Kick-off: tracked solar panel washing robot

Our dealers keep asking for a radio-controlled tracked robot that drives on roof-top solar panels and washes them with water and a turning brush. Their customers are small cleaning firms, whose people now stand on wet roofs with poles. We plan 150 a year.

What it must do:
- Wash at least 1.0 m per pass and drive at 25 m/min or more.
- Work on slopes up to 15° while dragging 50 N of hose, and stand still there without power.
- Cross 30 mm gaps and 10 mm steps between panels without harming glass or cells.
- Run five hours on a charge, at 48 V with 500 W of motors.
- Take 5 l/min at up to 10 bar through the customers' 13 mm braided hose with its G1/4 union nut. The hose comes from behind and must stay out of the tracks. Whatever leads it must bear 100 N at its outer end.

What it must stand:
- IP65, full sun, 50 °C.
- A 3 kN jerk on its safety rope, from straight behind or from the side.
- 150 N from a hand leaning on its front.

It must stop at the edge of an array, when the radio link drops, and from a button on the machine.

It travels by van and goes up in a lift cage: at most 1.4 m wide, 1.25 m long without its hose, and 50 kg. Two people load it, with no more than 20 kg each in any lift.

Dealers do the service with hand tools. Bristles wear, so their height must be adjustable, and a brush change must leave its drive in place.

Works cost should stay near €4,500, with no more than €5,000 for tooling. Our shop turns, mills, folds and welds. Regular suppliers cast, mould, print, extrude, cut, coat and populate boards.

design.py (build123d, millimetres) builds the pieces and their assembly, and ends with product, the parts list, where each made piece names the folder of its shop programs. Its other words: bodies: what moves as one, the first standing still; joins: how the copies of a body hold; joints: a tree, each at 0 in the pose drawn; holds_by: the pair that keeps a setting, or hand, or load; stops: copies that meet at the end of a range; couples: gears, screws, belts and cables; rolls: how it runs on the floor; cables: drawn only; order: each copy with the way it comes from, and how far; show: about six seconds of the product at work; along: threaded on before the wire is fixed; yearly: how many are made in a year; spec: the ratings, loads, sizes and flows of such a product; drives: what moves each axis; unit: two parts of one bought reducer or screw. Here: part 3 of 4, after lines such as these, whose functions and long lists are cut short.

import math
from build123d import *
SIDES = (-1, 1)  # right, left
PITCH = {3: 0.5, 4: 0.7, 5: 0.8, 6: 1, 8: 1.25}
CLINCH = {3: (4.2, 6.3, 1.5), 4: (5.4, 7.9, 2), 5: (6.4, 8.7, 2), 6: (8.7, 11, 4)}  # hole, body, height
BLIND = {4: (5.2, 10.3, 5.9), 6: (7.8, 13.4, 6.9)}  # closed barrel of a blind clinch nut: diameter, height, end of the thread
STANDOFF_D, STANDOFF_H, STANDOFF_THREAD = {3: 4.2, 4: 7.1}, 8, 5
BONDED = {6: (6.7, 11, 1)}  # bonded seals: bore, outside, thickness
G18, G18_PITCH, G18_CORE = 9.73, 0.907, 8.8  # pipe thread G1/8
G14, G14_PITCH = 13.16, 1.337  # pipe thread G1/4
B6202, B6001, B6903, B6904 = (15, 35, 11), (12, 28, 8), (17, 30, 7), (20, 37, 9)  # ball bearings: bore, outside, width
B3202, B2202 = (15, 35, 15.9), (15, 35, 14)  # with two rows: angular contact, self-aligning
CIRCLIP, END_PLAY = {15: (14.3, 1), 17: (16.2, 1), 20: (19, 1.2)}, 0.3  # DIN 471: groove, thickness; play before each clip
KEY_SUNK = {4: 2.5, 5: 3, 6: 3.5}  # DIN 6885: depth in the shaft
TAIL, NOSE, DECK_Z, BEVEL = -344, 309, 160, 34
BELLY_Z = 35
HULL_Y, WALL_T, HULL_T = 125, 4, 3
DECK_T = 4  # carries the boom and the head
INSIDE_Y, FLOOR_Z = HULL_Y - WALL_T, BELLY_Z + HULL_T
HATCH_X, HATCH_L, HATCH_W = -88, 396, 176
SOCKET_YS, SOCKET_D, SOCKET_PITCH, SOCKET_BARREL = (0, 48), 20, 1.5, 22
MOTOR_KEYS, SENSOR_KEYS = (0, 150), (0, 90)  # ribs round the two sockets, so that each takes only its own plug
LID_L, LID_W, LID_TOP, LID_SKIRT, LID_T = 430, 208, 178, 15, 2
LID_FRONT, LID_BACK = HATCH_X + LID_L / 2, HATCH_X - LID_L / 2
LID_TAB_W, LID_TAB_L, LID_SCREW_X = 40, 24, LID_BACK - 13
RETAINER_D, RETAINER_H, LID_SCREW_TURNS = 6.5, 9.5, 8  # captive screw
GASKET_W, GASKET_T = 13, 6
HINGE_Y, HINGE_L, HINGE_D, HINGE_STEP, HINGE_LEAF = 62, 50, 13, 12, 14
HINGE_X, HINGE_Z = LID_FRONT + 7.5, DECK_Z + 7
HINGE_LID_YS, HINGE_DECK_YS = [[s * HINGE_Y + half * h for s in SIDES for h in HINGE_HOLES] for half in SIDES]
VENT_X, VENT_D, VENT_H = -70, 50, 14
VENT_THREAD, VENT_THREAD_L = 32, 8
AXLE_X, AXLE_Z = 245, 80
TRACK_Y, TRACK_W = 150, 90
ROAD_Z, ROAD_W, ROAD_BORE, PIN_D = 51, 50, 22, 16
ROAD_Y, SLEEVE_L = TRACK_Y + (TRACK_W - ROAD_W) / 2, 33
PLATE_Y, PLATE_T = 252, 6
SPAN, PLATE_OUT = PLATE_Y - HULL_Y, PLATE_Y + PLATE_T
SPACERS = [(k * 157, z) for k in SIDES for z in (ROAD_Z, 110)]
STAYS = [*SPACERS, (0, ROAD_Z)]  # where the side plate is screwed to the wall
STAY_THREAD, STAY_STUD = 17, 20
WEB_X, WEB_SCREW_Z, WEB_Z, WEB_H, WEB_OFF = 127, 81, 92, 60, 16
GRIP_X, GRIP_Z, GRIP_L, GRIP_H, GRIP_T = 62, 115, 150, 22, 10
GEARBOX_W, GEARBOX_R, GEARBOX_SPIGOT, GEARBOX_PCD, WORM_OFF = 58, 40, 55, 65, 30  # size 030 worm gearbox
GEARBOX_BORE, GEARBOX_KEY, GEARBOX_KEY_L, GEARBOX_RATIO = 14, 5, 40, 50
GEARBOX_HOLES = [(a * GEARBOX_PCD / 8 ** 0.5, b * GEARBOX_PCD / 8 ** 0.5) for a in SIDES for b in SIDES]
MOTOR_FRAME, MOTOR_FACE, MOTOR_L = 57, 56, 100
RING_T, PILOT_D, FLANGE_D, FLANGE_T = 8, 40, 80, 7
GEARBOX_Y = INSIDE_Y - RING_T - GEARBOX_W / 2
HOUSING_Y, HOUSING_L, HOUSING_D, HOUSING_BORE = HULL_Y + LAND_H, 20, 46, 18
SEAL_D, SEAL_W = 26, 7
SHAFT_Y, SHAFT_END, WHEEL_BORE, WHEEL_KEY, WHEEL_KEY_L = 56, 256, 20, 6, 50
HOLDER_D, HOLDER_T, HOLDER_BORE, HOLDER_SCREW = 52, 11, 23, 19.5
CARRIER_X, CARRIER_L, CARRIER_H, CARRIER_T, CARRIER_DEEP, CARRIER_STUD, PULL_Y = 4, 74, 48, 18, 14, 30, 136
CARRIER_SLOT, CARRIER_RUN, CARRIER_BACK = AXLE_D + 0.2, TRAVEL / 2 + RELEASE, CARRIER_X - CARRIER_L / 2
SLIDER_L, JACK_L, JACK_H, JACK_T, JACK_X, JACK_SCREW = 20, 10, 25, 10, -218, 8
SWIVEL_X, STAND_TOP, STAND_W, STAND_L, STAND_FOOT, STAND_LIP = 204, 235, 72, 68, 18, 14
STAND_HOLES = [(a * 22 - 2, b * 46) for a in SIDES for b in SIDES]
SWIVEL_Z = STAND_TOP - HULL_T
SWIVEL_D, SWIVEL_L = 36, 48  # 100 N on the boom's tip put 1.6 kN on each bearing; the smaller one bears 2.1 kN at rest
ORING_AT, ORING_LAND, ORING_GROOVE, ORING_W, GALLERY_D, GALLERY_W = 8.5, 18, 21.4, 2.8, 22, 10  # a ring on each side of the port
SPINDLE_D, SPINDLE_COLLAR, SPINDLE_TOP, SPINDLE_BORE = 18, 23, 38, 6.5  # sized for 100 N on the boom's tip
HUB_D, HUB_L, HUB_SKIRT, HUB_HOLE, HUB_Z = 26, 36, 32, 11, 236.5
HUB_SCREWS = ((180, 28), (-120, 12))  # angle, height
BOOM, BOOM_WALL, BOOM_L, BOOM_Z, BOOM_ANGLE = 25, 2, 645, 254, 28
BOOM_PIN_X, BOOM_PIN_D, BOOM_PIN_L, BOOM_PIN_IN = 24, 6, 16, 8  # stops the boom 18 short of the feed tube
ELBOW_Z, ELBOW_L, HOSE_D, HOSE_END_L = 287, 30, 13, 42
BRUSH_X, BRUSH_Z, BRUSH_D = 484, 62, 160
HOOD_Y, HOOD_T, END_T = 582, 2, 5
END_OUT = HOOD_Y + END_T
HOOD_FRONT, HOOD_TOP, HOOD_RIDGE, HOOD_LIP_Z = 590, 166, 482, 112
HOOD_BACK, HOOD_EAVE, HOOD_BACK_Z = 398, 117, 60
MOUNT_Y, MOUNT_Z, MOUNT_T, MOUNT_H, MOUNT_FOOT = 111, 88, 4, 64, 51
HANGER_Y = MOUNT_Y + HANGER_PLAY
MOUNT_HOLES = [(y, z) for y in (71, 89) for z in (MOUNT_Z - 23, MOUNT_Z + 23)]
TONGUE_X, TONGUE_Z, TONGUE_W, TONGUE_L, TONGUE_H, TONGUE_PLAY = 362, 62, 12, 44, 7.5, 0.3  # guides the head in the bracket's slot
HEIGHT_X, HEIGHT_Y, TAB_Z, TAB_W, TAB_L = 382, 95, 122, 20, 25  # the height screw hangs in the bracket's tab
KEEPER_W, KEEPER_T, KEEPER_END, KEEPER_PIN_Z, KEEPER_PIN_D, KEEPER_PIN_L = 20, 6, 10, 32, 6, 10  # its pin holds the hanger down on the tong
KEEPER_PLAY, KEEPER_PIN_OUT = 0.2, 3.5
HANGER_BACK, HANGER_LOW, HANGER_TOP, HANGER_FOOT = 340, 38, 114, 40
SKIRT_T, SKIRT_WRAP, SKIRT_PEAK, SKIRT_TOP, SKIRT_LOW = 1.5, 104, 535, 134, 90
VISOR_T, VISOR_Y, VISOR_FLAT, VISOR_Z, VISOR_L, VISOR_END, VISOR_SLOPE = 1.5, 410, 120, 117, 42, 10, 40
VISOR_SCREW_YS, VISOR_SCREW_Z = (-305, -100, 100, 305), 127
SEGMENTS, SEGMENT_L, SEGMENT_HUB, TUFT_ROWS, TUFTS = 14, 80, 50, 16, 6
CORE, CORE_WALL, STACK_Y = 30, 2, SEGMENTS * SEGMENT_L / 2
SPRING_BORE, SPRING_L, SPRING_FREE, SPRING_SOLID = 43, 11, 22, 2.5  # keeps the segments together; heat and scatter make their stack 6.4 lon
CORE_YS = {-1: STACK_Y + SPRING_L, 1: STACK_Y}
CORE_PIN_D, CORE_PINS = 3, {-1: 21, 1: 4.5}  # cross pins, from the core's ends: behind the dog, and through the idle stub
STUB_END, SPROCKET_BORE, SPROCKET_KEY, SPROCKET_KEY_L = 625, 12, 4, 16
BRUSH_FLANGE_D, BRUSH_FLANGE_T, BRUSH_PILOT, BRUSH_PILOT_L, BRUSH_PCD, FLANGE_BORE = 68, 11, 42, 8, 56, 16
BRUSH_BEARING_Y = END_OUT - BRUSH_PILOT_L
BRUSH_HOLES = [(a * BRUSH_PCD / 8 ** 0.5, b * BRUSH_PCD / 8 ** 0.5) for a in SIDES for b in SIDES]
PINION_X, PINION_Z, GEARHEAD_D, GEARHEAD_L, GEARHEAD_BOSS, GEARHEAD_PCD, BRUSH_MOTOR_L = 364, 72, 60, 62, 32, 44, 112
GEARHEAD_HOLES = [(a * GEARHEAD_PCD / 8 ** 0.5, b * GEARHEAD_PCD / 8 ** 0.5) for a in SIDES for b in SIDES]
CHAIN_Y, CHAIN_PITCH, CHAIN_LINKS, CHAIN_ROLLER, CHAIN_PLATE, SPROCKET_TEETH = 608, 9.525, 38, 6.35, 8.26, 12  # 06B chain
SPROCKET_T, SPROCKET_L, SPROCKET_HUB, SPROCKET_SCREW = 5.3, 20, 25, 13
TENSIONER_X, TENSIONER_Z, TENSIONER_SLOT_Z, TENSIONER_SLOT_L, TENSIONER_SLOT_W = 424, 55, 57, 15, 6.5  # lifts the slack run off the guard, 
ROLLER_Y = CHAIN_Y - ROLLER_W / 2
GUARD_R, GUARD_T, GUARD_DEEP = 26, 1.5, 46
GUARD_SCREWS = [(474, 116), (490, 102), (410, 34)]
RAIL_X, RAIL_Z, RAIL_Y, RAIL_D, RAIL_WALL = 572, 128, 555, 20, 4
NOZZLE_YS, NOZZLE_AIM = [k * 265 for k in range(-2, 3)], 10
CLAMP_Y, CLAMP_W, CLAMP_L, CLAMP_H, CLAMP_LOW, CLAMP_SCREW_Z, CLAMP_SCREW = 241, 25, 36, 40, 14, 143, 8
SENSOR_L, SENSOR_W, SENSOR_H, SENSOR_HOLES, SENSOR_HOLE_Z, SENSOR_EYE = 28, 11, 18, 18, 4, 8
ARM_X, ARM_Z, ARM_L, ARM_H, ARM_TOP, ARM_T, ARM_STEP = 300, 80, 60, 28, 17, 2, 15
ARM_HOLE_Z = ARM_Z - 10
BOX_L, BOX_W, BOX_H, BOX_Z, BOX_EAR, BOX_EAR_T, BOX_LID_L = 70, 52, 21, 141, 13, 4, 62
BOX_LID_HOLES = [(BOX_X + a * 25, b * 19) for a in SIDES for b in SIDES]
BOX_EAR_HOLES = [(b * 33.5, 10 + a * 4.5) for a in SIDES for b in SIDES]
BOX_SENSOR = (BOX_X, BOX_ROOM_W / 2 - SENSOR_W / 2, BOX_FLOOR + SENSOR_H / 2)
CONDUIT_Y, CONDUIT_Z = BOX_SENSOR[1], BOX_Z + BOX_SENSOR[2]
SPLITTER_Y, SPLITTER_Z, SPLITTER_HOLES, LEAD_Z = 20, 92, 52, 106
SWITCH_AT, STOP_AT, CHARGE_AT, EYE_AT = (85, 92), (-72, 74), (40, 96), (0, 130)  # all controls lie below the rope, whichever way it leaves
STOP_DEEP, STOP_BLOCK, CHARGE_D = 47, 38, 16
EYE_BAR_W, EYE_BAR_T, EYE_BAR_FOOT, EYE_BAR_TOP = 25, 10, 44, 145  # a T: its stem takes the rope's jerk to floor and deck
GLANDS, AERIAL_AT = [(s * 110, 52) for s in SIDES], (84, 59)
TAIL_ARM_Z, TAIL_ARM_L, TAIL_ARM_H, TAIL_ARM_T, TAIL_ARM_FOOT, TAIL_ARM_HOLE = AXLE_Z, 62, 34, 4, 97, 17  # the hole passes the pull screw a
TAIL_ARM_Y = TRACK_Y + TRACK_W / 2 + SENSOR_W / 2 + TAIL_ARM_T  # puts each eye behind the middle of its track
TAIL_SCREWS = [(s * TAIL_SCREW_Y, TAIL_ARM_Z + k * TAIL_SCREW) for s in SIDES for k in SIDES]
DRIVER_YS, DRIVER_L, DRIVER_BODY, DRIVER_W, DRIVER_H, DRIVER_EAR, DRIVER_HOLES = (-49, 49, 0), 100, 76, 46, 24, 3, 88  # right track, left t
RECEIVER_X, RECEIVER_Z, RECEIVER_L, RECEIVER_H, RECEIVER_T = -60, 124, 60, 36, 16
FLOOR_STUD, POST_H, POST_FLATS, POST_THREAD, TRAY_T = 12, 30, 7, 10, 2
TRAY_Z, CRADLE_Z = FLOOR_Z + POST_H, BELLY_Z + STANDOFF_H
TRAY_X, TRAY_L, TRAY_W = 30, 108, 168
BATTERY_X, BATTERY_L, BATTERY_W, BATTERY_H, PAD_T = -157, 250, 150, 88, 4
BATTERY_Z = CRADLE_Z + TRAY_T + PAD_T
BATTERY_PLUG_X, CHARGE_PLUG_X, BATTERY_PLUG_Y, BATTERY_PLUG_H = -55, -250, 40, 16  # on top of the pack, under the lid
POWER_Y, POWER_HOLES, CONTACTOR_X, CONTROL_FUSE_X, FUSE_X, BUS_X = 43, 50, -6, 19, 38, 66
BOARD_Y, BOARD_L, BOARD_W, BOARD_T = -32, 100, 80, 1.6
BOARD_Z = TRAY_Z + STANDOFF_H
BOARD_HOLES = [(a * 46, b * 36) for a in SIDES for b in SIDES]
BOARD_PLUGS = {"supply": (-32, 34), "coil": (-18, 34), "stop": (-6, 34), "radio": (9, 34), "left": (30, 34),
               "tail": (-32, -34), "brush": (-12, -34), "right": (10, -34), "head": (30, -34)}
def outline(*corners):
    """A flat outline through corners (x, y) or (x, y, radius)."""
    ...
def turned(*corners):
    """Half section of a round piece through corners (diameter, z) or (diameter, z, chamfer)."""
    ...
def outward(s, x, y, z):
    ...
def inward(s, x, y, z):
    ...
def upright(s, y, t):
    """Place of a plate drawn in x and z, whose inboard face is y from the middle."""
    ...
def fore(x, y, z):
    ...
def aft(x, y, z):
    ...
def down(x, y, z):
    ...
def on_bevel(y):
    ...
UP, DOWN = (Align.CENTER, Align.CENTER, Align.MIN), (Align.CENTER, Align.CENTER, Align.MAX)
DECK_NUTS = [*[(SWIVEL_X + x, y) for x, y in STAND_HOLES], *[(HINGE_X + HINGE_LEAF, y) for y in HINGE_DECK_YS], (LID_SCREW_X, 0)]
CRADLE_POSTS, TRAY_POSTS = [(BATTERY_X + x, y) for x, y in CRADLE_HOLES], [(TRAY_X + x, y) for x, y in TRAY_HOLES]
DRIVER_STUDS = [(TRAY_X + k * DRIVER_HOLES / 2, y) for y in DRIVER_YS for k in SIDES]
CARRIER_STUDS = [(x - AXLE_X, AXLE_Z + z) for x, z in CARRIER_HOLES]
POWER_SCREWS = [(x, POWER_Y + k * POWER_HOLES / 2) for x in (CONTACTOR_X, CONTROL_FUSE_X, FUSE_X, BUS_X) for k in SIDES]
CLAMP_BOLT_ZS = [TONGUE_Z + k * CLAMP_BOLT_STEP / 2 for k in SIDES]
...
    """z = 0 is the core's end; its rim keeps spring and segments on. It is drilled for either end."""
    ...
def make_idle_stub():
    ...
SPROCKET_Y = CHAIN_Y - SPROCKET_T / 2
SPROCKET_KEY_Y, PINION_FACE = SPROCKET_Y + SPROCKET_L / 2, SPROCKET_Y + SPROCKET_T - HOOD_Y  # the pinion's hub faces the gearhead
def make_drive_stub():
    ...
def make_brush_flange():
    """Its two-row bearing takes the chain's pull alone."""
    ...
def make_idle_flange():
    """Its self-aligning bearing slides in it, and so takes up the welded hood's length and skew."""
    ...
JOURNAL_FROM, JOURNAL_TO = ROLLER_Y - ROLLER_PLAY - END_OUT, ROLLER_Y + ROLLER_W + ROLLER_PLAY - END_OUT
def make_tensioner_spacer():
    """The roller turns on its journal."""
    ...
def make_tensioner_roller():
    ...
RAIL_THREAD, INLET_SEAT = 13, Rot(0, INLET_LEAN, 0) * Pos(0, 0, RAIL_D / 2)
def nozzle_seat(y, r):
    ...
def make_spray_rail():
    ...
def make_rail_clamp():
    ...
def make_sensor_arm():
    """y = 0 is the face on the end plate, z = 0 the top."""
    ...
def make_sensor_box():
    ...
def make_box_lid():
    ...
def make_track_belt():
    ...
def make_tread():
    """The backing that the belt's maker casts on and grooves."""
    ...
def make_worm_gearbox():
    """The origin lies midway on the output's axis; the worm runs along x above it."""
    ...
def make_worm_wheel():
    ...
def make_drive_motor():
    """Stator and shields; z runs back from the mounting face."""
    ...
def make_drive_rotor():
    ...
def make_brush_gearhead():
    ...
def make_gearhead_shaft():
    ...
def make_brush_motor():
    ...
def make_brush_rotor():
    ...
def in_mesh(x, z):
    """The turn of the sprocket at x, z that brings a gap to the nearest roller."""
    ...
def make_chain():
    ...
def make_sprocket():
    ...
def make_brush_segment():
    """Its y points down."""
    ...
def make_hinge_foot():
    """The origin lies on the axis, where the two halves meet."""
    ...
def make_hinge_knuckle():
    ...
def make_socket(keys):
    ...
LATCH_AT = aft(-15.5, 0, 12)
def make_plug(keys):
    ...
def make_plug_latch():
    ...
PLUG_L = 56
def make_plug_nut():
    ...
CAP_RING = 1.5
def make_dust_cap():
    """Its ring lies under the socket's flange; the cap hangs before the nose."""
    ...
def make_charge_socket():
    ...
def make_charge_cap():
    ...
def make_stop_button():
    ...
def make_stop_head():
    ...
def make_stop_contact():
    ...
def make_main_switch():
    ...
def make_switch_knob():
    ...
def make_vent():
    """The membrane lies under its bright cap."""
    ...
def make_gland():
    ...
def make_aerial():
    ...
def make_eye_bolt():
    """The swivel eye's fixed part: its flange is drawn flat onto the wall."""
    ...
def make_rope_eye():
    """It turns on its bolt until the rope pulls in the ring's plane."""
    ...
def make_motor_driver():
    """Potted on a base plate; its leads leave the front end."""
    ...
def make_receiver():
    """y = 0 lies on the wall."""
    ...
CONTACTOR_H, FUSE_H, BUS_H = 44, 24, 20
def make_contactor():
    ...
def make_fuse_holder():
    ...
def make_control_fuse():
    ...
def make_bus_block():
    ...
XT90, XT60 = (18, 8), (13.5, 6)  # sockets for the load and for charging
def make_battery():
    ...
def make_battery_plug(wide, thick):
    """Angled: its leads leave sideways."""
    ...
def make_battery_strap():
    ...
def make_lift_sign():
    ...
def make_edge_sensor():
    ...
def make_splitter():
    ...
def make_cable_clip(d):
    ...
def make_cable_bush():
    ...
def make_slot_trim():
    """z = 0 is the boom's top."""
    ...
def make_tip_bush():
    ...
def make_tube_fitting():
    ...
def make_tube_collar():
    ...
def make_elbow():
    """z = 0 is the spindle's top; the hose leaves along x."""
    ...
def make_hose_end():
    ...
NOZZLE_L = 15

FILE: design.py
def make_nozzle():
    with BuildPart() as nozzle:
        revolve(turned((5, -5), (G18, -5, 0.5), (G18, 1), (9, 1), (9, NOZZLE_L, 1), (1.4, NOZZLE_L), (1.4, 11), (5, 9)), Axis.Z)
        with BuildSketch(Plane.XY.offset(1)):
            RegularPolygon(6, 6, major_radius=False)
            Circle(4, mode=Mode.SUBTRACT)
        extrude(amount=7)
        extrude(Plane.XZ * outline((0, NOZZLE_L - 2.5), (1, NOZZLE_L + 0.5), (-1, NOZZLE_L + 0.5)), 6, both=True, mode=Mode.SUBTRACT)  # fan slot
    return nozzle.part


def make_shaft_seal():
    with BuildPart() as seal:
        revolve(turned((SEAL_D, 0, 0.4), (SEAL_D, SEAL_W, 0.4), (23, SEAL_W), (23, 2), (19.2, 2), (19.2, 6.6), (18.2, 6.6), (B6202[0], 5), (17.9, 2), (18, 0)), Axis.Z)
    return seal.part


def make_o_ring(bore):
    with BuildPart() as ring:
        Torus(bore / 2 + 1, 1)
    return ring.part


# ---------------------------------------------------------------- standard parts

def make_inner_ring(bore, outside, wide):
    with BuildPart() as ring:
        Cylinder((bore + 0.32 * (outside - bore)) / 2, wide, align=UP)
        Hole(bore / 2)
    return ring.part


def make_outer_ring(bore, outside, wide):
    a, b = bore + 0.32 * (outside - bore) + 0.2, outside - 0.32 * (outside - bore)
    with BuildPart() as ring:
        revolve(turned((a, 0.3), (b, 0.3), (b, 0), (outside, 0), (outside, wide), (b, wide), (b, wide - 0.3), (a, wide - 0.3)), Axis.Z)
    return ring.part


def make_circlip(d):
    floor, t = CIRCLIP[d]
    with BuildPart() as ring:
        with BuildSketch():
            with Locations((0, 0.025 * d)):
                Circle(floor / 2 + 0.11 * d)
            with Locations((0, -floor / 2 - 1)):
                Rectangle(0.55 * d, 4)
            Circle(floor / 2, mode=Mode.SUBTRACT)
            Rectangle(0.15 * d, d, align=(Align.CENTER, Align.MAX), mode=Mode.SUBTRACT)
        extrude(amount=t)
    return ring.part


def make_key(b, long):
    with BuildPart() as key:
        with BuildSketch():
            SlotOverall(long, b)
        extrude(amount=b)
    return key.part


def screw(d, long, head, key, deep):
    """A screw whose head has these corners and a hexagon socket."""
    with BuildPart() as part:
        revolve(turned((0, -long), (d, -long, min(0.12 * d, 0.6)), *head, (0, head[-1][1])), Axis.Z)
        with BuildSketch(Plane.XY.offset(head[-1][1])):
            RegularPolygon(key / 2, 6, major_radius=False)
        extrude(amount=-deep, mode=Mode.SUBTRACT)
    return part.part


def make_cap_screw(d, long):
    head, key = {3: (5.5, 2.5), 4: (7, 3), 5: (8.5, 4), 6: (10, 5)}[d]
    return screw(d, long, [(d, 0), (head, 0), (head, d, 0.1 * d)], key, 0.55 * d)


def make_button_screw(d, long):
    head, key = {3: (5.7, 2), 4: (7.6, 2.5), 5: (9.5, 3), 6: (10.5, 4)}[d]
    return screw(d, long, [(d, 0), (head, 0), (head, 0.08 * d), (0.9 * head, 0.22 * d), (0.7 * head, 0.42 * d), (1.2 * key, 0.55 * d)], key, 0.33 * d)


def make_sunk_screw(d, long):
    return screw(d, long, [(d, -0.62 * d), (2.24 * d, 0)], {3: 2, 4: 2.5}[d], 0.4 * d)


def make_set_screw(d, long):
    return screw(d, long, [(d, 0)], d / 2, d / 2)


def make_screw_plug():
    return screw(G14, 10, [(G14, 0)], 7, 5)


def make_screw_retainer():
    shank = RETAINER_D + 0.04  # over its knurl
    with BuildPart() as retainer:
        revolve(turned((4.3, -1.8), (shank, -1.8), (shank, 0), (10, 0), (10, RETAINER_H - 1.5), (12, RETAINER_H - 1.5), (12, RETAINER_H), (4.3, RETAINER_H)), Axis.Z)
    return retainer.part


def make_thumb_screw():
    """Once it is out of its nut, the lip inside its knob catches under the retainer's rim."""
    lip, top = RETAINER_H - 1.5 - LID_SCREW_TURNS * PITCH[4], RETAINER_H + 3
    with BuildPart() as thumb:
        revolve(turned((0, -10), (4, -10, 0.4), (4, RETAINER_H), (12.4, RETAINER_H), (12.4, lip), (10.4, lip), (10.4, lip - 1.2), (16, lip - 1.2, 0.4), (16, top, 0.8), (0, top)), Axis.Z)
    return thumb.part


def make_stud(d, long):
    with BuildPart() as stud:
        revolve(turned((0, 0), (d, 0), (d, long, min(0.12 * d, 0.6)), (0, long)), Axis.Z)
    return stud.part


def make_dowel(d, long):
    with BuildPart() as pin:
        revolve(turned((0, 0), (d, 0, 0.4), (d, long, 0.4), (0, long)), Axis.Z)
    return pin.part


def make_core_pin():
    with BuildPart() as pin:
        Cylinder((CORE_PIN_D + 0.04) / 2, CORE)
        chamfer(pin.edges().filter_by(GeomType.CIRCLE), 0.3)
        Hole(0.3 * CORE_PIN_D)
        Box(CORE_PIN_D, 0.3, CORE, align=(Align.MIN, Align.CENTER, Align.CENTER), mode=Mode.SUBTRACT)
    return pin.part


def make_stack_spring():
    return make_washer(SPRING_BORE, SEGMENT_HUB, SPRING_L)


def make_carriage_bolt():
    with BuildPart() as bolt:
        revolve(turned((0, -45), (6, -45, 0.6), (6, 0), (16, 0), (16, 0.7), (12, 2.3), (5, 3.5), (0, 3.5)), Axis.Z)
        Box(6, 6, 4, align=DOWN)
    return bolt.part


HEXAGON = {4: (7, 2.8, 3.2), 5: (8, 3.5, 4.7), 6: (10, 4, 5.2), 10: (16, 6.4, 8.4), 12: (15, 0, 2.8), 16: (19, 0, 3), 22: (27, 0, 3), 32: (36, 0, 4)}  # across flats, head, nut


def make_hex_bolt(d, long):
    flats, high, _ = HEXAGON[d]
    with BuildPart() as bolt:
        with BuildSketch():
            RegularPolygon(flats / 2, 6, major_radius=False)
        extrude(amount=high)
        revolve(turned((0, -long), (d, -long, 0.1 * d), (d, 0), (0, 0)), Axis.Z)
    return bolt.part


def make_nut(d, collar=0):
    flats, _, high = HEXAGON[d]
    with BuildPart() as nut:
        with BuildSketch():
            RegularPolygon(flats / 2, 6, major_radius=False)
        extrude(amount=high)
        Cylinder(0.46 * flats, high + collar, align=UP)
        Hole(d / 2)
    return nut.part


WASHER = {6: (6.4, 12, 1.6), 10: (10.5, 20, 2)}  # ISO 7089: bore, outside, thickness
LARGE_WASHER = (6.4, 18, 1.6)  # ISO 7093


def make_washer(bore, outside, thick):
    with BuildPart() as washer:
        Cylinder(outside / 2, thick, align=UP)
        Hole(bore / 2)
    return washer.part


def make_clinch_nut(d):
    hole, body, high = CLINCH[d]
    with BuildPart() as nut:
        revolve(turned((d, -0.9), (hole, -0.9), (hole, 0), (body, 0), (body, high), (d, high)), Axis.Z)
    return nut.part


def make_blind_nut(d):
    (hole, body, high), (barrel, tall, deep) = CLINCH[d], BLIND[d]
    with BuildPart() as nut:
        revolve(turned((d, -0.9), (hole, -0.9), (hole, 0), (body, 0), (body, high), (barrel, high), (barrel, tall, 0.3), (0, tall), (0, deep + 2), (d, deep + 1)), Axis.Z)
    return nut.part


def make_board_standoff():
    with BuildPart() as standoff:
        Cylinder(STANDOFF_D[3] / 2, STANDOFF_H, align=UP)
        Hole(3 / 2)
    return standoff.part


def make_floor_standoff():
    with BuildPart() as standoff:
        Cylinder(STANDOFF_D[4] / 2, STANDOFF_H, align=UP)
        with Locations((0, 0, STANDOFF_H)):
            Hole(4 / 2, STANDOFF_THREAD + 0.5)
    return standoff.part

def make_tray_post():
    with BuildPart() as post:
        Cylinder(0.59 * POST_FLATS, POST_H, align=UP)
        chamfer(post.edges().filter_by(GeomType.CIRCLE), 0.08 * POST_FLATS)
        with BuildSketch():
            RegularPolygon(POST_FLATS / 2, 6, major_radius=False, rotation=30)
        extrude(amount=POST_H, mode=Mode.INTERSECT)
        with Locations(down(0, 0, 0), Pos(0, 0, POST_H)):
            Hole(4 / 2, POST_THREAD)
    return post.part


def make_bonded_seal(d):
    return make_washer(*BONDED[d])


# ---------------------------------------------------------------- assembly

BOOM_AT = Pos(SWIVEL_X, 0, 0) * Rot(0, 0, 180 + BOOM_ANGLE)
PINION_AT = outward(-1, PINION_X, HOOD_Y, PINION_Z) * in_mesh(PINION_X, PINION_Z)
TENSIONER_AT = outward(-1, TENSIONER_X, END_OUT, TENSIONER_Z)
SPROCKETS = [outward(-1, BRUSH_X, SPROCKET_Y, BRUSH_Z), PINION_AT * down(0, 0, PINION_FACE)]
OUTLET, INLET = fore(SWIVEL_X + SWIVEL_D / 2, 0, SWIVEL_Z + PORT), Pos(RAIL_X, 0, RAIL_Z) * INLET_SEAT
SOCKETS = [on_bevel(y) * Pos(0, 0, CAP_RING) for y in SOCKET_YS]
WALL_IN, TRAY_TOP, NOSE_IN, WORM_Z = TAIL + HULL_T, TRAY_Z + TRAY_T, NOSE - DECK_T, AXLE_Z + WORM_OFF
SENSORS = [(HOOD_FRONT + BOX_SENSOR[0], BOX_SENSOR[1], BOX_Z + BOX_SENSOR[2]),  # front, right, left, right tail, left tail
           *[(ARM_X - ARM_STEP, s * (END_OUT - SENSOR_W / 2), ARM_HOLE_Z - SENSOR_HOLE_Z) for s in SIDES], *[(TAIL - TAIL_ARM_L + SENSOR_L / 2, s * (TRACK_Y + TRACK_W / 2), TAIL_ARM_Z - SENSOR_HOLE_Z) for s in SIDES]]
SENSOR_CLIP_YS, MOTOR_CLIP_YS, MOTOR_CLIP_Z, ROOF_CLIP_Z = (200, 350, 500), (-10, -200, -290), 72, 131
SENSOR_CABLE, MOTOR_CABLE = 4, 9
ROAD_BEARING_YS = (ROAD_Y, ROAD_Y + B6001[2] + SLEEVE_L)
JACK_HEAD = -AXLE_X + SLIDER_L / 2 + 40
BATTERY_TOP, EYE_BAR_IN, CLAMP_FACE = BATTERY_Z + BATTERY_H, WALL_IN + EYE_BAR_T, HANGER_Y + MOUNT_T
BRUSH_BEARINGS = [outward(s, BRUSH_X, BRUSH_BEARING_Y, BRUSH_Z) for s in SIDES]


def flipped(s, x, y, z):
    """Place of a bracket that serves on the right side upside down."""
    return Pos(x, s * y, z) * Rot(90 - 90 * s, 0, 0)


if __name__ == "__main__":
    side_wall, cross_web, side_plate, grip_bar, spacer = make_side_wall(), make_cross_web(), make_side_plate(), make_grip_bar(), make_spacer()
    belt, tread, drive_wheel, idler_wheel = make_track_belt(), make_tread(), make_drive_wheel(), make_idler_wheel()
    road_wheel, road_pin, road_sleeve = make_road_wheel(), make_road_pin(), make_road_sleeve()
    drive_shaft, drive_housing, flange_gasket, shaft_seal = make_drive_shaft(), make_drive_housing(), make_flange_gasket(), make_shaft_seal()
    gearbox_ring, bearing_holder, idler_axle, axle_carrier = make_gearbox_ring(), make_bearing_holder(), make_idler_axle(), make_axle_carrier()
    slider, jack_block, hinge_foot, hinge_knuckle = make_slider(), make_jack_block(), make_hinge_foot(), make_hinge_knuckle()
    worm_gearbox, worm_wheel, drive_motor, drive_rotor = make_worm_gearbox(), make_worm_wheel(), make_drive_motor(), make_drive_rotor()
    carriage, hood_rib, core_plug, segment, sprocket = make_carriage(), make_hood_rib(), make_core_plug(), make_brush_segment(), make_sprocket()
    rail_clamp, nozzle, screw_plug, tube_fitting, tube_collar = make_rail_clamp(), make_nozzle(), make_screw_plug(), make_tube_fitting(), make_tube_collar()
    plug_latch, plug_nut, dust_cap, motor_driver, tray_post = make_plug_latch(), make_plug_nut(), make_dust_cap(), make_motor_driver(), make_tray_post()
    sensor_arm, edge_sensor, sensor_clip, motor_clip = make_sensor_arm(), make_edge_sensor(), make_cable_clip(SENSOR_CABLE), make_cable_clip(MOTOR_CABLE)
    coaming, keeper, keeper_pin, core_pin = make_coaming(), make_keeper(), make_dowel(KEEPER_PIN_D, KEEPER_PIN_L), make_core_pin()
    tail_arm, gland, lift_sign = make_tail_arm(), make_gland(), make_lift_sign()
    inner, outer = ({size: ring(*size) for size in (B6202, B6001, B6903, B6904, B3202, B2202)} for ring in (make_inner_ring, make_outer_ring))
    clinch_nut, blind_nut, bonded_seal = {d: make_clinch_nut(d) for d in (3, 4, 5)}, {d: make_blind_nut(d) for d in BLIND}, {d: make_bonded_seal(d) for d in BONDED}
    board_standoff, floor_standoff = make_board_standoff(), make_floor_standoff()
    circlip, washer, o_ring = {d: make_circlip(d) for d in CIRCLIP}, {d: make_washer(*WASHER[d]) for d in WASHER}, make_o_ring(ORING_LAND)
    lock_nut = {d: make_nut(d, collar) for d, collar in ((4, 1.8), (5, 1.5), (6, 1.8), (10, 3))}
    flush_stud = {d: make_stud(d, long) for d, long in ((4, FLOOR_STUD), (5, CARRIER_STUD), (6, STAY_STUD))}
    gearbox_key, wheel_key, sprocket_key = make_key(GEARBOX_KEY, GEARBOX_KEY_L), make_key(WHEEL_KEY, WHEEL_KEY_L), make_key(SPROCKET_KEY, SPROCKET_KEY_L)
    button = {size: make_button_screw(*size) for size in ((3, 6), (3, 8), (4, 6), (4, 8), (4, 10), (4, 12), (4, 16), (5, 12), (6, 20), (6, 25))}
    cap = {size: make_cap_screw(*size) for size in ((5, 12), (6, 30))}
    sunk = {size: make_sunk_screw(*size) for size in ((3, 10), (4, 12), (4, 20))}
    bolt = {size: make_hex_bolt(*size) for size in ((4, 8), (5, 40), (6, 16), (6, 20), (6, 60), (6, 70))}
    set_screw = {long: make_set_screw(4, long) for long in (4, 5, 10)}
    nut = {d: make_nut(d) for d in (5, 6, 12, 16, 22, VENT_THREAD)}
    assembly = Compound(children=[
        Pos() * make_belly(),  # Belly-1
        *[upright(s, INSIDE_Y, WALL_T) * side_wall for s in SIDES],  # Side wall
        Pos() * make_deck(),  # Deck-1
        *[Pos(HATCH_X, 0, DECK_Z) * Rot(0, 0, angle) * coaming for angle in (0, 180)],  # Coaming
        aft(TAIL, *STOP_AT) * make_stop_shroud(),  # Stop shroud-1
        *[flipped(s, k * WEB_X, HULL_Y, WEB_Z) * Rot(0, 90 - 90 * k, 0) * cross_web for s in SIDES for k in SIDES],  # Cross web
        *[inward(s, k * WEB_X, PLATE_Y - HULL_T, WEB_SCREW_Z) * clinch_nut[5] for s in SIDES for k in SIDES],  # Web nut
        *[down(x, y, DECK_Z - DECK_T) * blind_nut[4] for x, y in DECK_NUTS],  # Deck nut
        *[aft(NOSE_IN, s * y, z) * blind_nut[6] for s in SIDES for y, z in MOUNT_HOLES],  # Nose nut
        *[fore(WALL_IN, y, z) * blind_nut[4] for y, z in TAIL_SCREWS],  # Tail nut
        *[Pos(x, y, BELLY_Z) * floor_standoff for x, y in CRADLE_POSTS],  # Floor standoff
        *[Pos(x, y, BELLY_Z) * flush_stud[4] for x, y in DRIVER_STUDS + TRAY_POSTS],  # Floor stud
        *[outward(s, x, INSIDE_Y, z) * flush_stud[6] for s in SIDES for x, z in STAYS],  # Wall stud
        *[outward(s, x, INSIDE_Y, z) * flush_stud[5] for s in SIDES for x, z in CARRIER_STUDS],  # Carrier stud

        *[Pos(AXLE_X, s * GEARBOX_Y, AXLE_Z) * worm_gearbox for s in SIDES],  # Worm gearbox
        *[Pos(AXLE_X, s * GEARBOX_Y, AXLE_Z) * worm_wheel for s in SIDES],  # Worm wheel
        *[aft(AXLE_X - MOTOR_FACE, s * GEARBOX_Y, WORM_Z) * drive_motor for s in SIDES],  # Track motor
        *[aft(AXLE_X - MOTOR_FACE, s * GEARBOX_Y, WORM_Z) * drive_rotor for s in SIDES],  # Track rotor
        *[outward(s, AXLE_X, INSIDE_Y - RING_T, AXLE_Z) * gearbox_ring for s in SIDES],  # Gearbox ring
        *[outward(s, AXLE_X, HULL_Y, AXLE_Z) * flange_gasket for s in SIDES],  # Flange gasket
        *[outward(s, AXLE_X, HOUSING_Y, AXLE_Z) * drive_housing for s in SIDES],  # Drive housing
        *[outward(s, AXLE_X, HOUSING_Y + HOUSING_L - B6202[2] - SEAL_W - 1, AXLE_Z) * shaft_seal for s in SIDES],  # Shaft seal
        *[outward(s, AXLE_X, HOUSING_Y + HOUSING_L - B6202[2], AXLE_Z) * outer[B6202] for s in SIDES],  # Housing bearing outer ring
        *[outward(s, AXLE_X, HOUSING_Y + HOUSING_L - B6202[2], AXLE_Z) * inner[B6202] for s in SIDES],  # Housing bearing inner ring
        *[outward(s, AXLE_X + x, HOUSING_Y + FLANGE_T, AXLE_Z + z) * bonded_seal[6] for s in SIDES for x, z in GEARBOX_HOLES],  # Housing screw seal
        *[outward(s, AXLE_X + x, HOUSING_Y + FLANGE_T + BONDED[6][2], AXLE_Z + z) * cap[6, 30] for s in SIDES for x, z in GEARBOX_HOLES],  # Housing screw
        *[outward(s, AXLE_X, 0, AXLE_Z) * drive_shaft for s in SIDES],  # Drive shaft
        *[fore(AXLE_X + GEARBOX_BORE / 2 - KEY_SUNK[GEARBOX_KEY], s * GEARBOX_KEY_Y, AXLE_Z) * Rot(0, 0, 90) * gearbox_key for s in SIDES],  # Gearbox key
        *[fore(AXLE_X + WHEEL_BORE / 2 - KEY_SUNK[WHEEL_KEY], s * WHEEL_KEY_Y, AXLE_Z) * Rot(0, 0, 90) * wheel_key for s in SIDES],  # Wheel key
        *[outward(s, AXLE_X, TRACK_Y, AXLE_Z) * drive_wheel for s in SIDES],  # Drive wheel
        *[outward(s, AXLE_X, HUB_OUT + END_PLAY, AXLE_Z) * circlip[WHEEL_BORE] for s in SIDES],  # Wheel circlip

        *[outward(s, -AXLE_X, HULL_Y, AXLE_Z) * axle_carrier for s in SIDES],  # Axle carrier
        *[outward(s, x, HULL_Y + CARRIER_T, z) * lock_nut[5] for s in SIDES for x, z in CARRIER_STUDS],  # Carrier nut
        *[outward(s, -AXLE_X, 0, AXLE_Z) * idler_axle for s in SIDES],  # Idler axle
        *[aft(CARRIER_BACK - AXLE_X, s * PULL_Y, AXLE_Z) * bolt[6, 60] for s in SIDES],  # Pull screw
        *[outward(s, -AXLE_X, TRACK_Y, AXLE_Z) * idler_wheel for s in SIDES],  # Idler wheel
        *[outward(s, -AXLE_X, y, AXLE_Z) * outer[B6202] for s in SIDES for y in (HUB_IN, HUB_OUT - B6202[2])],  # Idler bearing outer ring
        *[outward(s, -AXLE_X, y, AXLE_Z) * inner[B6202] for s in SIDES for y in (HUB_IN, HUB_OUT - B6202[2])],  # Idler bearing inner ring
        *[outward(s, -AXLE_X, HUB_OUT + END_PLAY, AXLE_Z) * circlip[B6202[0]] for s in SIDES],  # Idler circlip
        *[outward(s, x, HULL_Y, z) * spacer for s in SIDES for x, z in SPACERS],  # Spacer
        *[outward(s, 0, HULL_Y, ROAD_Z) * road_pin for s in SIDES],  # Road pin
        *[outward(s, 0, ROAD_Y, ROAD_Z) * road_wheel for s in SIDES],  # Road wheel
        *[outward(s, 0, y, ROAD_Z) * outer[B6001] for s in SIDES for y in ROAD_BEARING_YS],  # Road bearing outer ring
        *[outward(s, 0, y, ROAD_Z) * inner[B6001] for s in SIDES for y in ROAD_BEARING_YS],  # Road bearing inner ring
        *[outward(s, 0, y + B6001[2], ROAD_Z) * road_sleeve for s in SIDES for y in ROAD_BEARING_YS],  # Road sleeve
        *[outward(s, 0, TRACK_Y, AXLE_Z) * belt for s in SIDES],  # Track belt
        *[outward(s, 0, TRACK_Y, AXLE_Z) * tread for s in SIDES],  # Tread

        *[upright(s, PLATE_Y, PLATE_T) * side_plate for s in SIDES],  # Side plate
        *[outward(s, AXLE_X, PLATE_Y - HOLDER_T, AXLE_Z) * bearing_holder for s in SIDES],  # Bearing holder
        *[outward(s, AXLE_X, HOLDER_SEAT, AXLE_Z) * outer[B6001] for s in SIDES],  # Holder bearing outer ring
        *[outward(s, AXLE_X, HOLDER_SEAT, AXLE_Z) * inner[B6001] for s in SIDES],  # Holder bearing inner ring
        *[outward(s, AXLE_X + k * HOLDER_SCREW, PLATE_OUT, AXLE_Z) * button[4, 16] for s in SIDES for k in SIDES],  # Holder screw
        *[outward(s, 0, PLATE_Y - GRIP_T, GRIP_Z) * grip_bar for s in SIDES],  # Grip bar
        *[inward(s, k * GRIP_X, PLATE_Y - GRIP_T, GRIP_Z) * cap[6, 30] for s in SIDES for k in SIDES],  # Grip screw
        *[outward(s, k * GRIP_X, PLATE_OUT, GRIP_Z) * lock_nut[6] for s in SIDES for k in SIDES],  # Grip nut
        *[outward(s, 0, PLATE_OUT, GRIP_Z) * lift_sign for s in SIDES],  # Lift sign
        *[outward(s, JACK_X, PLATE_OUT, AXLE_Z) * jack_block for s in SIDES],  # Jack block
        *[inward(s, JACK_X, PLATE_Y, AXLE_Z + k * JACK_SCREW) * button[4, 16] for s in SIDES for k in SIDES],  # Block screw
        *[outward(s, x, PLATE_OUT, z) * button[6, 20] for s in SIDES for x, z in STAYS],  # Plate screw
        *[outward(s, k * WEB_X, PLATE_OUT, WEB_SCREW_Z) * button[5, 12] for s in SIDES for k in SIDES],  # Web screw
        *[outward(s, -AXLE_X, PLATE_OUT, AXLE_Z) * slider for s in SIDES],  # Slider
        *[outward(s, -AXLE_X, PLATE_OUT + JACK_T, AXLE_Z) * button[6, 25] for s in SIDES],  # Slider screw
        *[fore(JACK_HEAD, s * (PLATE_OUT + JACK_T / 2), AXLE_Z) * bolt[5, 40] for s in SIDES],  # Jack screw
        *[fore(JACK_X + JACK_L / 2, s * (PLATE_OUT + JACK_T / 2), AXLE_Z) * nut[5] for s in SIDES],  # Jack nut

        aft(WALL_IN, *SWITCH_AT) * make_main_switch(),  # Main switch-1
        aft(WALL_IN, *SWITCH_AT) * make_switch_knob(),  # Switch knob-1
        aft(TAIL, *STOP_AT) * make_stop_button(),  # Stop button-1
        aft(TAIL, *STOP_AT) * make_stop_head(),  # Stop head-1
        aft(TAIL, *STOP_AT) * make_stop_contact(),  # Stop contact-1
        *[place * nut[22] for place in (aft(TAIL, *SWITCH_AT), fore(WALL_IN, *STOP_AT))],  # Switch nut
        *[Pos(NOSE - BEVEL / 2, y, DECK_Z - BEVEL / 2) * dust_cap for y in SOCKET_YS],  # Dust cap
        SOCKETS[0] * make_socket(MOTOR_KEYS),  # Socket-1
        SOCKETS[0] * make_plug(MOTOR_KEYS),  # Plug-1
        SOCKETS[0] * LATCH_AT * plug_latch,  # Plug latch-1
        SOCKETS[0] * plug_nut,  # Plug nut-1
        SOCKETS[1] * make_socket(SENSOR_KEYS),  # Sensor socket-1
        SOCKETS[1] * make_plug(SENSOR_KEYS),  # Sensor plug-1
        SOCKETS[1] * LATCH_AT * plug_latch,  # Sensor plug latch-1
        SOCKETS[1] * plug_nut,  # Sensor plug nut-1
        aft(TAIL, *CHARGE_AT) * make_charge_socket(),  # Charge socket-1
        fore(WALL_IN, *CHARGE_AT) * nut[16],  # Socket nut-1
        aft(TAIL, *CHARGE_AT) * make_charge_cap(),  # Charge cap-1
        aft(TAIL, *EYE_AT) * make_eye_bolt(),  # Eye bolt-1
        aft(TAIL, *EYE_AT) * make_rope_eye(),  # Rope eye-1
        fore(WALL_IN + 0.8, *EYE_AT) * make_o_ring(10),  # Eye seal-1
        Pos(WALL_IN, 0, 0) * make_eye_bar(),  # Eye bar-1
        fore(EYE_BAR_IN, *EYE_AT) * washer[10],  # Eye washer-1
        fore(EYE_BAR_IN + WASHER[10][2], *EYE_AT) * lock_nut[10],  # Eye nut-1
        *[aft(TAIL, y, z) * gland for y, z in GLANDS],  # Gland
        *[fore(WALL_IN, y, z) * nut[12] for y, z in GLANDS],  # Gland nut
        aft(TAIL, *AERIAL_AT) * make_aerial(),  # Aerial-1
        fore(WALL_IN, *AERIAL_AT) * nut[6],  # Aerial nut-1
        *[flipped(s, TAIL, TAIL_ARM_Y, TAIL_ARM_Z) * tail_arm for s in SIDES],  # Tail arm
        *[aft(TAIL - TAIL_ARM_T, y, z) * button[4, 12] for y, z in TAIL_SCREWS],  # Tail screw

        *[Pos(TRAY_X, y, FLOOR_Z) * motor_driver for y in DRIVER_YS],  # Motor driver
        *[Pos(x, y, FLOOR_Z + DRIVER_EAR) * lock_nut[4] for x, y in DRIVER_STUDS],  # Driver nut
        Pos(RECEIVER_X, INSIDE_Y, RECEIVER_Z) * make_receiver(),  # Receiver-1
        *[Pos(x, y, FLOOR_Z) * tray_post for x, y in TRAY_POSTS],  # Tray post
        Pos(TRAY_X, 0, TRAY_Z) * make_tray(),  # Tray-1
        *[Pos(TRAY_X + x, BOARD_Y + y, TRAY_Z) * board_standoff for x, y in BOARD_HOLES],  # Board standoff
        *[down(x, y, TRAY_Z) * clinch_nut[3] for x, y in POWER_SCREWS],  # Tray nut
        Pos(TRAY_X, BOARD_Y, BOARD_Z) * make_controller(),  # Controller-1
        *[Pos(TRAY_X + x, BOARD_Y + y, BOARD_Z + BOARD_T) * button[3, 6] for x, y in BOARD_HOLES],  # Board screw
        Pos(CONTACTOR_X, POWER_Y, TRAY_TOP) * make_contactor(),  # Contactor-1
        Pos(CONTROL_FUSE_X, POWER_Y, TRAY_TOP) * make_control_fuse(),  # Control fuse-1
        Pos(FUSE_X, POWER_Y, TRAY_TOP) * make_fuse_holder(),  # Fuse holder-1
        Pos(BUS_X, POWER_Y, TRAY_TOP) * make_bus_block(),  # Bus block-1
        *[Pos(x, y, TRAY_TOP + 3) * button[3, 8] for x, y in POWER_SCREWS],  # Power screw
        Pos(BATTERY_X, 0, CRADLE_Z) * make_cradle(),  # Cradle-1
        Pos(BATTERY_X, 0, CRADLE_Z + TRAY_T) * make_battery_pad(),  # Battery pad-1
        *[Pos(x, y, z + TRAY_T) * button[4, 6] for z, posts in ((TRAY_Z, TRAY_POSTS), (CRADLE_Z, CRADLE_POSTS)) for x, y in posts],  # Floor screw
        Pos(BATTERY_X, 0, BATTERY_Z) * make_battery(),  # Battery-1
        Pos(BATTERY_X, 0, CRADLE_Z) * make_battery_strap(),  # Battery strap-1
        Pos(BATTERY_PLUG_X, BATTERY_PLUG_Y, BATTERY_TOP) * make_battery_plug(*XT90),  # Battery plug-1
        Pos(CHARGE_PLUG_X, BATTERY_PLUG_Y, BATTERY_TOP) * make_battery_plug(*XT60),  # Charge plug-1

        Pos(HATCH_X, 0, LID_TOP) * make_lid(),  # Lid-1
        Pos(HATCH_X, 0, LID_TOP - LID_T - GASKET_T) * make_lid_gasket(),  # Lid gasket-1
        Pos(VENT_X, 0, LID_TOP) * make_vent(),  # Vent-1
        down(VENT_X, 0, LID_TOP - LID_T) * nut[VENT_THREAD],  # Vent nut-1
        *[Pos(HINGE_X, s * HINGE_Y, HINGE_Z) * hinge_foot for s in SIDES],  # Hinge foot
        *[Pos(HINGE_X, s * HINGE_Y, HINGE_Z) * hinge_knuckle for s in SIDES],  # Hinge knuckle
        *[aft(LID_FRONT - LID_T, y, HINGE_Z + 1) * button[4, 8] for y in HINGE_LID_YS],  # Knuckle screw
        *[Pos(HINGE_X + HINGE_LEAF, y, DECK_Z + 3) * sunk[4, 12] for y in HINGE_DECK_YS],  # Hinge screw
        Pos(LID_SCREW_X, 0, DECK_Z + LID_T) * make_screw_retainer(),  # Screw retainer-1
        Pos(LID_SCREW_X, 0, DECK_Z + LID_T) * make_thumb_screw(),  # Thumb screw-1

        Pos(SWIVEL_X, 0, DECK_Z) * make_swivel_stand(),  # Swivel stand-1
        *[Pos(SWIVEL_X + x, y, DECK_Z + HULL_T) * button[4, 12] for x, y in STAND_HOLES],  # Stand screw
        Pos(SWIVEL_X, 0, SWIVEL_Z) * make_swivel_housing(),  # Swivel housing-1
        *[Pos(SWIVEL_X + x, y, STAND_TOP) * sunk[3, 10] for x, y in SWIVEL_HOLES],  # Swivel screw
        Pos(SWIVEL_X + BOOM_PIN_X, 0, SWIVEL_Z - BOOM_PIN_IN) * make_dowel(BOOM_PIN_D, BOOM_PIN_L),  # Stop pin-1
        *[Pos(SWIVEL_X, 0, SWIVEL_Z + PORT + k * ORING_AT) * o_ring for k in SIDES],  # O-ring
        Pos(SWIVEL_X, 0, SWIVEL_Z - B6904[2]) * outer[B6904],  # Upper bearing outer ring-1
        Pos(SWIVEL_X, 0, SWIVEL_Z - B6904[2]) * inner[B6904],  # Upper bearing inner ring-1
        Pos(SWIVEL_X, 0, SWIVEL_Z - SWIVEL_L) * outer[B6903],  # Lower bearing outer ring-1
        Pos(SWIVEL_X, 0, SWIVEL_Z - SWIVEL_L) * inner[B6903],  # Lower bearing inner ring-1
        BOOM_AT * Pos(0, 0, SWIVEL_Z) * make_spindle(),  # Spindle-1
        BOOM_AT * Pos(0, 0, SWIVEL_Z + SPINDLE_CLIP) * circlip[B6903[0]],  # Spindle circlip-1
        BOOM_AT * Pos(0, 0, HUB_Z) * make_boom_hub(),  # Boom hub-1
        *[BOOM_AT * Rot(0, 0, angle) * fore(SPINDLE_D / 2 + 4, 0, HUB_Z + z) * set_screw[4] for angle, z in HUB_SCREWS],  # Hub screw
        BOOM_AT * Pos(0, 0, BOOM_Z) * make_boom(),  # Boom-1
        BOOM_AT * Pos(HUB_SKIRT / 2, 0, BOOM_Z - BOOM / 2) * make_stop_lug(),  # Stop lug-1
        BOOM_AT * Pos(0, 0, BOOM_Z + BOOM / 2) * make_slot_trim(),  # Slot trim-1
        BOOM_AT * fore(BOOM_L, 0, BOOM_Z) * make_tip_bush(),  # Tip bush-1
        BOOM_AT * Pos(0, 0, SWIVEL_Z + SPINDLE_TOP) * make_elbow(),  # Elbow-1
        BOOM_AT * fore(ELBOW_L, 0, ELBOW_Z) * make_hose_end(),  # Hose end-1
        *[place * tube_fitting for place in (OUTLET, INLET)],  # Tube fitting
        *[place * tube_collar for place in (OUTLET, INLET)],  # Tube collar

        Pos(0, MOUNT_Y, 0) * make_head_bracket(),  # Head bracket-1
        Pos(0, -MOUNT_Y, 0) * make_right_head_bracket(),  # Right head bracket-1
        *[fore(NOSE + MOUNT_T, s * y, z) * washer[6] for s in SIDES for y, z in MOUNT_HOLES],  # Bracket washer
        *[fore(NOSE + MOUNT_T + WASHER[6][2], s * y, z) * bolt[6, 16] for s in SIDES for y, z in MOUNT_HOLES],  # Bracket bolt
        *[outward(s, TONGUE_X, MOUNT_Y - MOUNT_T, TONGUE_Z) * carriage for s in SIDES],  # Carriage
        *[Pos(HEIGHT_X, s * HEIGHT_Y, TAB_Z) * bolt[6, 70] for s in SIDES],  # Height screw
        *[down(HEIGHT_X, s * HEIGHT_Y, TAB_Z - MOUNT_T - 0.2) * lock_nut[6] for s in SIDES],  # Height nut
        *[outward(s, TONGUE_X, CLAMP_FACE, TONGUE_Z) * Rot(0, 0, -90 * s) * keeper for s in SIDES],  # Keeper
        *[outward(s, TONGUE_X, CLAMP_FACE - KEEPER_PIN_OUT, TONGUE_Z + KEEPER_PIN_Z) * keeper_pin for s in SIDES],  # Keeper pin
        *[outward(s, TONGUE_X, CLAMP_FACE + KEEPER_T, z) * washer[6] for s in SIDES for z in CLAMP_BOLT_ZS],  # Clamp washer
        *[outward(s, TONGUE_X, CLAMP_FACE + KEEPER_T + WASHER[6][2], z) * bolt[6, 20] for s in SIDES for z in CLAMP_BOLT_ZS],  # Clamp bolt
        Pos() * make_hood(),  # Hood-1
        Pos(0, HANGER_Y, 0) * make_hanger(),  # Hanger-1
        Pos(0, -HANGER_Y, 0) * make_right_hanger(),  # Right hanger-1
        Pos() * make_conduit(),  # Conduit-1
        *[Pos(0, s * (HANGER_Y + HANGER_FOOT / 2), 0) * hood_rib for s in SIDES],  # Hood rib
        upright(-1, HOOD_Y, END_T) * make_drive_end_plate(),  # Drive end plate-1
        upright(1, HOOD_Y, END_T) * make_idle_end_plate(),  # Idle end plate-1
        *[inward(s, BRUSH_X + x, HOOD_Y, BRUSH_Z + z) * clinch_nut[4] for s in SIDES for x, z in BRUSH_HOLES],  # Flange nut
        *[aft(HOOD_FRONT - HOOD_T, y, VISOR_SCREW_Z) * clinch_nut[4] for y in VISOR_SCREW_YS],  # Visor nut
        *[(aft(x - HOOD_T, y, z) if x == HOOD_FRONT else fore(x + HOOD_T, y, z)) * clinch_nut[3] for x, y, z in HOOD_NUTS],  # Hood nut
        Pos() * make_skirt(),  # Skirt-1

        Pos(HOOD_FRONT + SKIRT_T, 0, VISOR_Z) * make_visor(),  # Visor-1
        *[fore(HOOD_FRONT + SKIRT_T + VISOR_T, y, VISOR_SCREW_Z) * button[4, 8] for y in VISOR_SCREW_YS],  # Visor screw
        Pos(RAIL_X, 0, RAIL_Z) * make_spray_rail(),  # Spray rail-1
        *[Pos(RAIL_X, s * CLAMP_Y, RAIL_Z) * rail_clamp for s in SIDES],  # Rail clamp
        *[aft(RAIL_X - RAIL_D / 2 - 10, s * CLAMP_Y, RAIL_Z) * set_screw[10] for s in SIDES],  # Rail set screw
        *[fore(HOOD_FRONT, y, CLAMP_SCREW_Z) * button[4, 10] for y in CLAMP_SCREW_YS],  # Rail screw
        *[outward(s, RAIL_X, RAIL_Y, RAIL_Z) * screw_plug for s in SIDES],  # Rail plug
        *[Pos(RAIL_X, 0, RAIL_Z) * nozzle_seat(y, RAIL_D / 2) * nozzle for y in NOZZLE_YS],  # Nozzle

        outward(1, BRUSH_X, 0, BRUSH_Z) * make_brush_core(),  # Brush core-1
        *[outward(1, BRUSH_X, (k - SEGMENTS / 2) * SEGMENT_L, BRUSH_Z) * segment for k in range(SEGMENTS)],  # Brush segment
        *[outward(s, BRUSH_X, CORE_YS[s], BRUSH_Z) * core_plug for s in SIDES],  # Core plug
        *[fore(BRUSH_X, y, BRUSH_Z) * core_pin for y in CORE_PIN_YS],  # Core pin
        outward(-1, BRUSH_X, STACK_Y, BRUSH_Z) * make_stack_spring(),  # Stack spring-1
        outward(-1, BRUSH_X, 0, BRUSH_Z) * make_drive_stub(),  # Drive stub-1
        outward(-1, BRUSH_X, END_OUT, BRUSH_Z) * make_brush_flange(),  # Brush flange-1
        BRUSH_BEARINGS[0] * outer[B3202],  # Brush bearing outer ring-1
        BRUSH_BEARINGS[0] * inner[B3202],  # Brush bearing inner ring-1
        outward(1, BRUSH_X, 0, BRUSH_Z) * make_idle_stub(),  # Idle stub-1
        outward(1, BRUSH_X, END_OUT, BRUSH_Z) * make_idle_flange(),  # Idle flange-1
        BRUSH_BEARINGS[1] * outer[B2202],  # Floating bearing outer ring-1
        BRUSH_BEARINGS[1] * inner[B2202],  # Floating bearing inner ring-1
        *[outward(s, BRUSH_X + x, END_OUT + BRUSH_FLANGE_T, BRUSH_Z + z) * sunk[4, 20] for s in SIDES for x, z in BRUSH_HOLES],  # Flange screw
        outward(-1, PINION_X, HOOD_Y, PINION_Z) * make_brush_gearhead(),  # Brush gearhead-1
        PINION_AT * make_gearhead_shaft(),  # Gearhead shaft-1
        outward(-1, PINION_X, HOOD_Y, PINION_Z) * make_brush_motor(),  # Brush motor-1
        outward(-1, PINION_X, HOOD_Y, PINION_Z) * make_brush_rotor(),  # Brush rotor-1
        *[outward(-1, PINION_X + x, END_OUT, PINION_Z + z) * cap[5, 12] for x, z in GEARHEAD_HOLES],  # Gearhead screw
        *[place * fore(SPROCKET_BORE / 2 - KEY_SUNK[SPROCKET_KEY], 0, SPROCKET_L / 2) * sprocket_key for place in SPROCKETS],  # Sprocket key
        *[place * sprocket for place in SPROCKETS],  # Sprocket
        *[place * fore(SPROCKET_HUB / 2, 0, SPROCKET_SCREW) * set_screw[5] for place in SPROCKETS],  # Sprocket screw
        outward(-1, 0, CHAIN_Y, 0) * make_chain(),  # Chain-1
        inward(-1, TENSIONER_X, HOOD_Y, TENSIONER_Z) * make_carriage_bolt(),  # Tensioner bolt-1
        TENSIONER_AT * make_tensioner_spacer(),  # Tensioner spacer-1
        outward(-1, TENSIONER_X, ROLLER_Y, TENSIONER_Z) * make_tensioner_roller(),  # Tensioner roller-1
        TENSIONER_AT * Pos(0, 0, JOURNAL_TO) * make_washer(*LARGE_WASHER),  # Tensioner washer-1
        TENSIONER_AT * Pos(0, 0, JOURNAL_TO + LARGE_WASHER[2]) * lock_nut[6],  # Tensioner nut-1
        outward(-1, 0, END_OUT, 0) * make_guard_foot(),  # Guard foot-1
        outward(-1, 0, END_OUT + GUARD_T, 0) * make_guard_band(),  # Guard band-1
        outward(-1, 0, END_OUT + GUARD_DEEP - GUARD_T, 0) * make_guard_face(),  # Guard face-1
        *[outward(-1, x, END_OUT + GUARD_T, z) * bolt[4, 8] for x, z in GUARD_SCREWS],  # Guard bolt

        *[Pos(ARM_X, s * END_OUT, ARM_Z) * Rot(0, 0, 90 - 90 * s) * sensor_arm for s in SIDES],  # Sensor arm
        *[outward(s, x, END_OUT + ARM_T, z) * button[3, 6] for s in SIDES for x, z in END_THREADS],  # Arm screw
        Pos(HOOD_FRONT, 0, BOX_Z) * make_sensor_box(),  # Sensor box-1
        *[fore(HOOD_FRONT + BOX_EAR_T, y, BOX_Z + z) * button[3, 8] for y, z in BOX_EAR_HOLES],  # Box screw
        Pos(HOOD_FRONT, 0, BOX_Z + BOX_H) * make_box_lid(),  # Box lid-1
        *[Pos(HOOD_FRONT + x, y, BOX_Z + BOX_H + ARM_T) * button[3, 8] for x, y in BOX_LID_HOLES],  # Box lid screw
        *[Pos(at) * Rot(0, 0, 180 * (k > 0)) * edge_sensor for k, at in enumerate(SENSORS)],  # Edge sensor
        *[outward(s, x + k * SENSOR_HOLES / 2, face, z + SENSOR_HOLE_Z) * button[3, 8] for (x, _, z), s, face in zip(SENSORS, (1, -1, 1, -1, 1), (BOX_W / 2, END_OUT + ARM_T, END_OUT + ARM_T, TAIL_ARM_Y, TAIL_ARM_Y)) for k in SIDES],  # Sensor screw
        aft(HOOD_BACK, SPLITTER_Y, SPLITTER_Z) * make_splitter(),  # Splitter-1
        *[aft(HOOD_BACK - 3, SPLITTER_Y + k * SPLITTER_HOLES / 2, SPLITTER_Z) * button[3, 8] for k in SIDES],  # Splitter screw
        aft(HOOD_FRONT, CONDUIT_Y, CONDUIT_Z) * make_cable_bush(),  # Cable bush-1
        *[aft(HOOD_BACK, s * y, LEAD_Z) * sensor_clip for s in SIDES for y in SENSOR_CLIP_YS],  # Sensor cable clip
        on_slope(CONDUIT_Y, ROOF_CLIP_Z) * Rot(0, 0, 90) * sensor_clip,  # Roof cable clip-1
        *[aft(HOOD_BACK, y, MOTOR_CLIP_Z) * motor_clip for y in MOTOR_CLIP_YS],  # Motor cable clip
    ])


# ---------------------------------------------------------------- cables

def cable(d, finish, *stations, body="chassis"):
    """A cable through stations (point, direction) or (point, direction, body)."""
    return {"d": d, "finish": finish, "through": [[(*on, body)[0], [round(v, 1) for v in Vector(p)], [round(v, 3) for v in Vector(way).normalized()]] for p, way, *on in stations]}


def laid(d, *corners):
    """Stations of a cable that runs straight from corner to corner and is bent to four diameters."""
    points = [Vector(c) for c in corners]
    ways = [(b - a).normalized() for a, b in zip(points, points[1:])]
    stations = [(points[0], ways[0])]
    for p, a, b in zip(points[1:], ways, ways[1:]):
        back = 4 * d * math.tan(math.radians(a.get_angle(b)) / 2)
        stations += [(p - a * back, a), (p + b * back, b)]
    return stations + [(points[-1], ways[-1])]


def wire(d, colour, *corners, body="chassis"):
    return cable(d, f"{colour} plastic", *laid(d, *corners), body=body)


def bridge(d, colour, start, high, *rest):
    """A lead that rises from one terminal to a height, runs over any corners (x, y) and drops onto another."""
    return wire(d, colour, start, *[(*c[:2], high) for c in (start, *rest)], rest[-1])


def on_board(name, along=0):
    x, y = BOARD_PLUGS[name]
    return TRAY_X + x + along, BOARD_Y + y, BOARD_Z + BOARD_T


def on_driver(y):
    return TRAY_X + DRIVER_BODY / 2, y, FLOOR_Z + 15


def to_driver(d, colour, start, high, x, y):
    """A lead that rises from a terminal on the tray, drops ahead of it at x, and turns back into a driver."""
    return wire(d, colour, start, (*start[:2], high), (x, y, high), (x, *on_driver(y)[1:]), on_driver(y))


def on_block(x, y, high):
    return x, POWER_Y + y, TRAY_TOP + high


def on_bus(pole, way):
    return BUS_X - 6 * pole, POWER_Y + 7.5 * way, TRAY_TOP + BUS_H


def at(place, x, y, z):
    return (place * Pos(x, y, z)).position


POWER, SIGNAL, PHASES = 3.5, 4, 6  # 2.5 mm2 single core; screened lead of four cores; three phases of 1 mm2 with the Hall leads
LANE, PLUG_Z, OUT, BOOM_WAY = 86, BATTERY_TOP + 11, Vector(1, 0, 1), at(BOOM_AT, 1, 0, 0) - BOOM_AT.position
PLUG_OUT, CHARGE_OUT, LIVE = BATTERY_PLUG_X + XT90[1] / 2 + 3, CHARGE_PLUG_X - XT60[1] / 2 - 3, on_block(CONTACTOR_X - 8, 11, CONTACTOR_H)
STOP_TERMINAL, CHARGE_LANE, INLET_WAY = TAIL + STOP_DEEP - 8, -304, at(INLET, 0, 0, 1) - INLET.position
STUDS = [(WALL_IN + 22, SWITCH_AT[0] + k * 10, SWITCH_AT[1] + 26) for k in SIDES]
SOCKET_BACKS, PLUG_TIPS = ([at(place, 0, 0, z) for place in SOCKETS] for z in (-19, PLUG_L))
SENSOR_LANE, MOTOR_LANE, END_LANE = HOOD_BACK - 1.7 - SENSOR_CABLE / 2, HOOD_BACK - 1.7 - MOTOR_CABLE / 2, HOOD_Y - 23
OVER_SLOPE = (1.7 + SENSOR_CABLE / 2) / math.cos(HOOD_SLOPE)
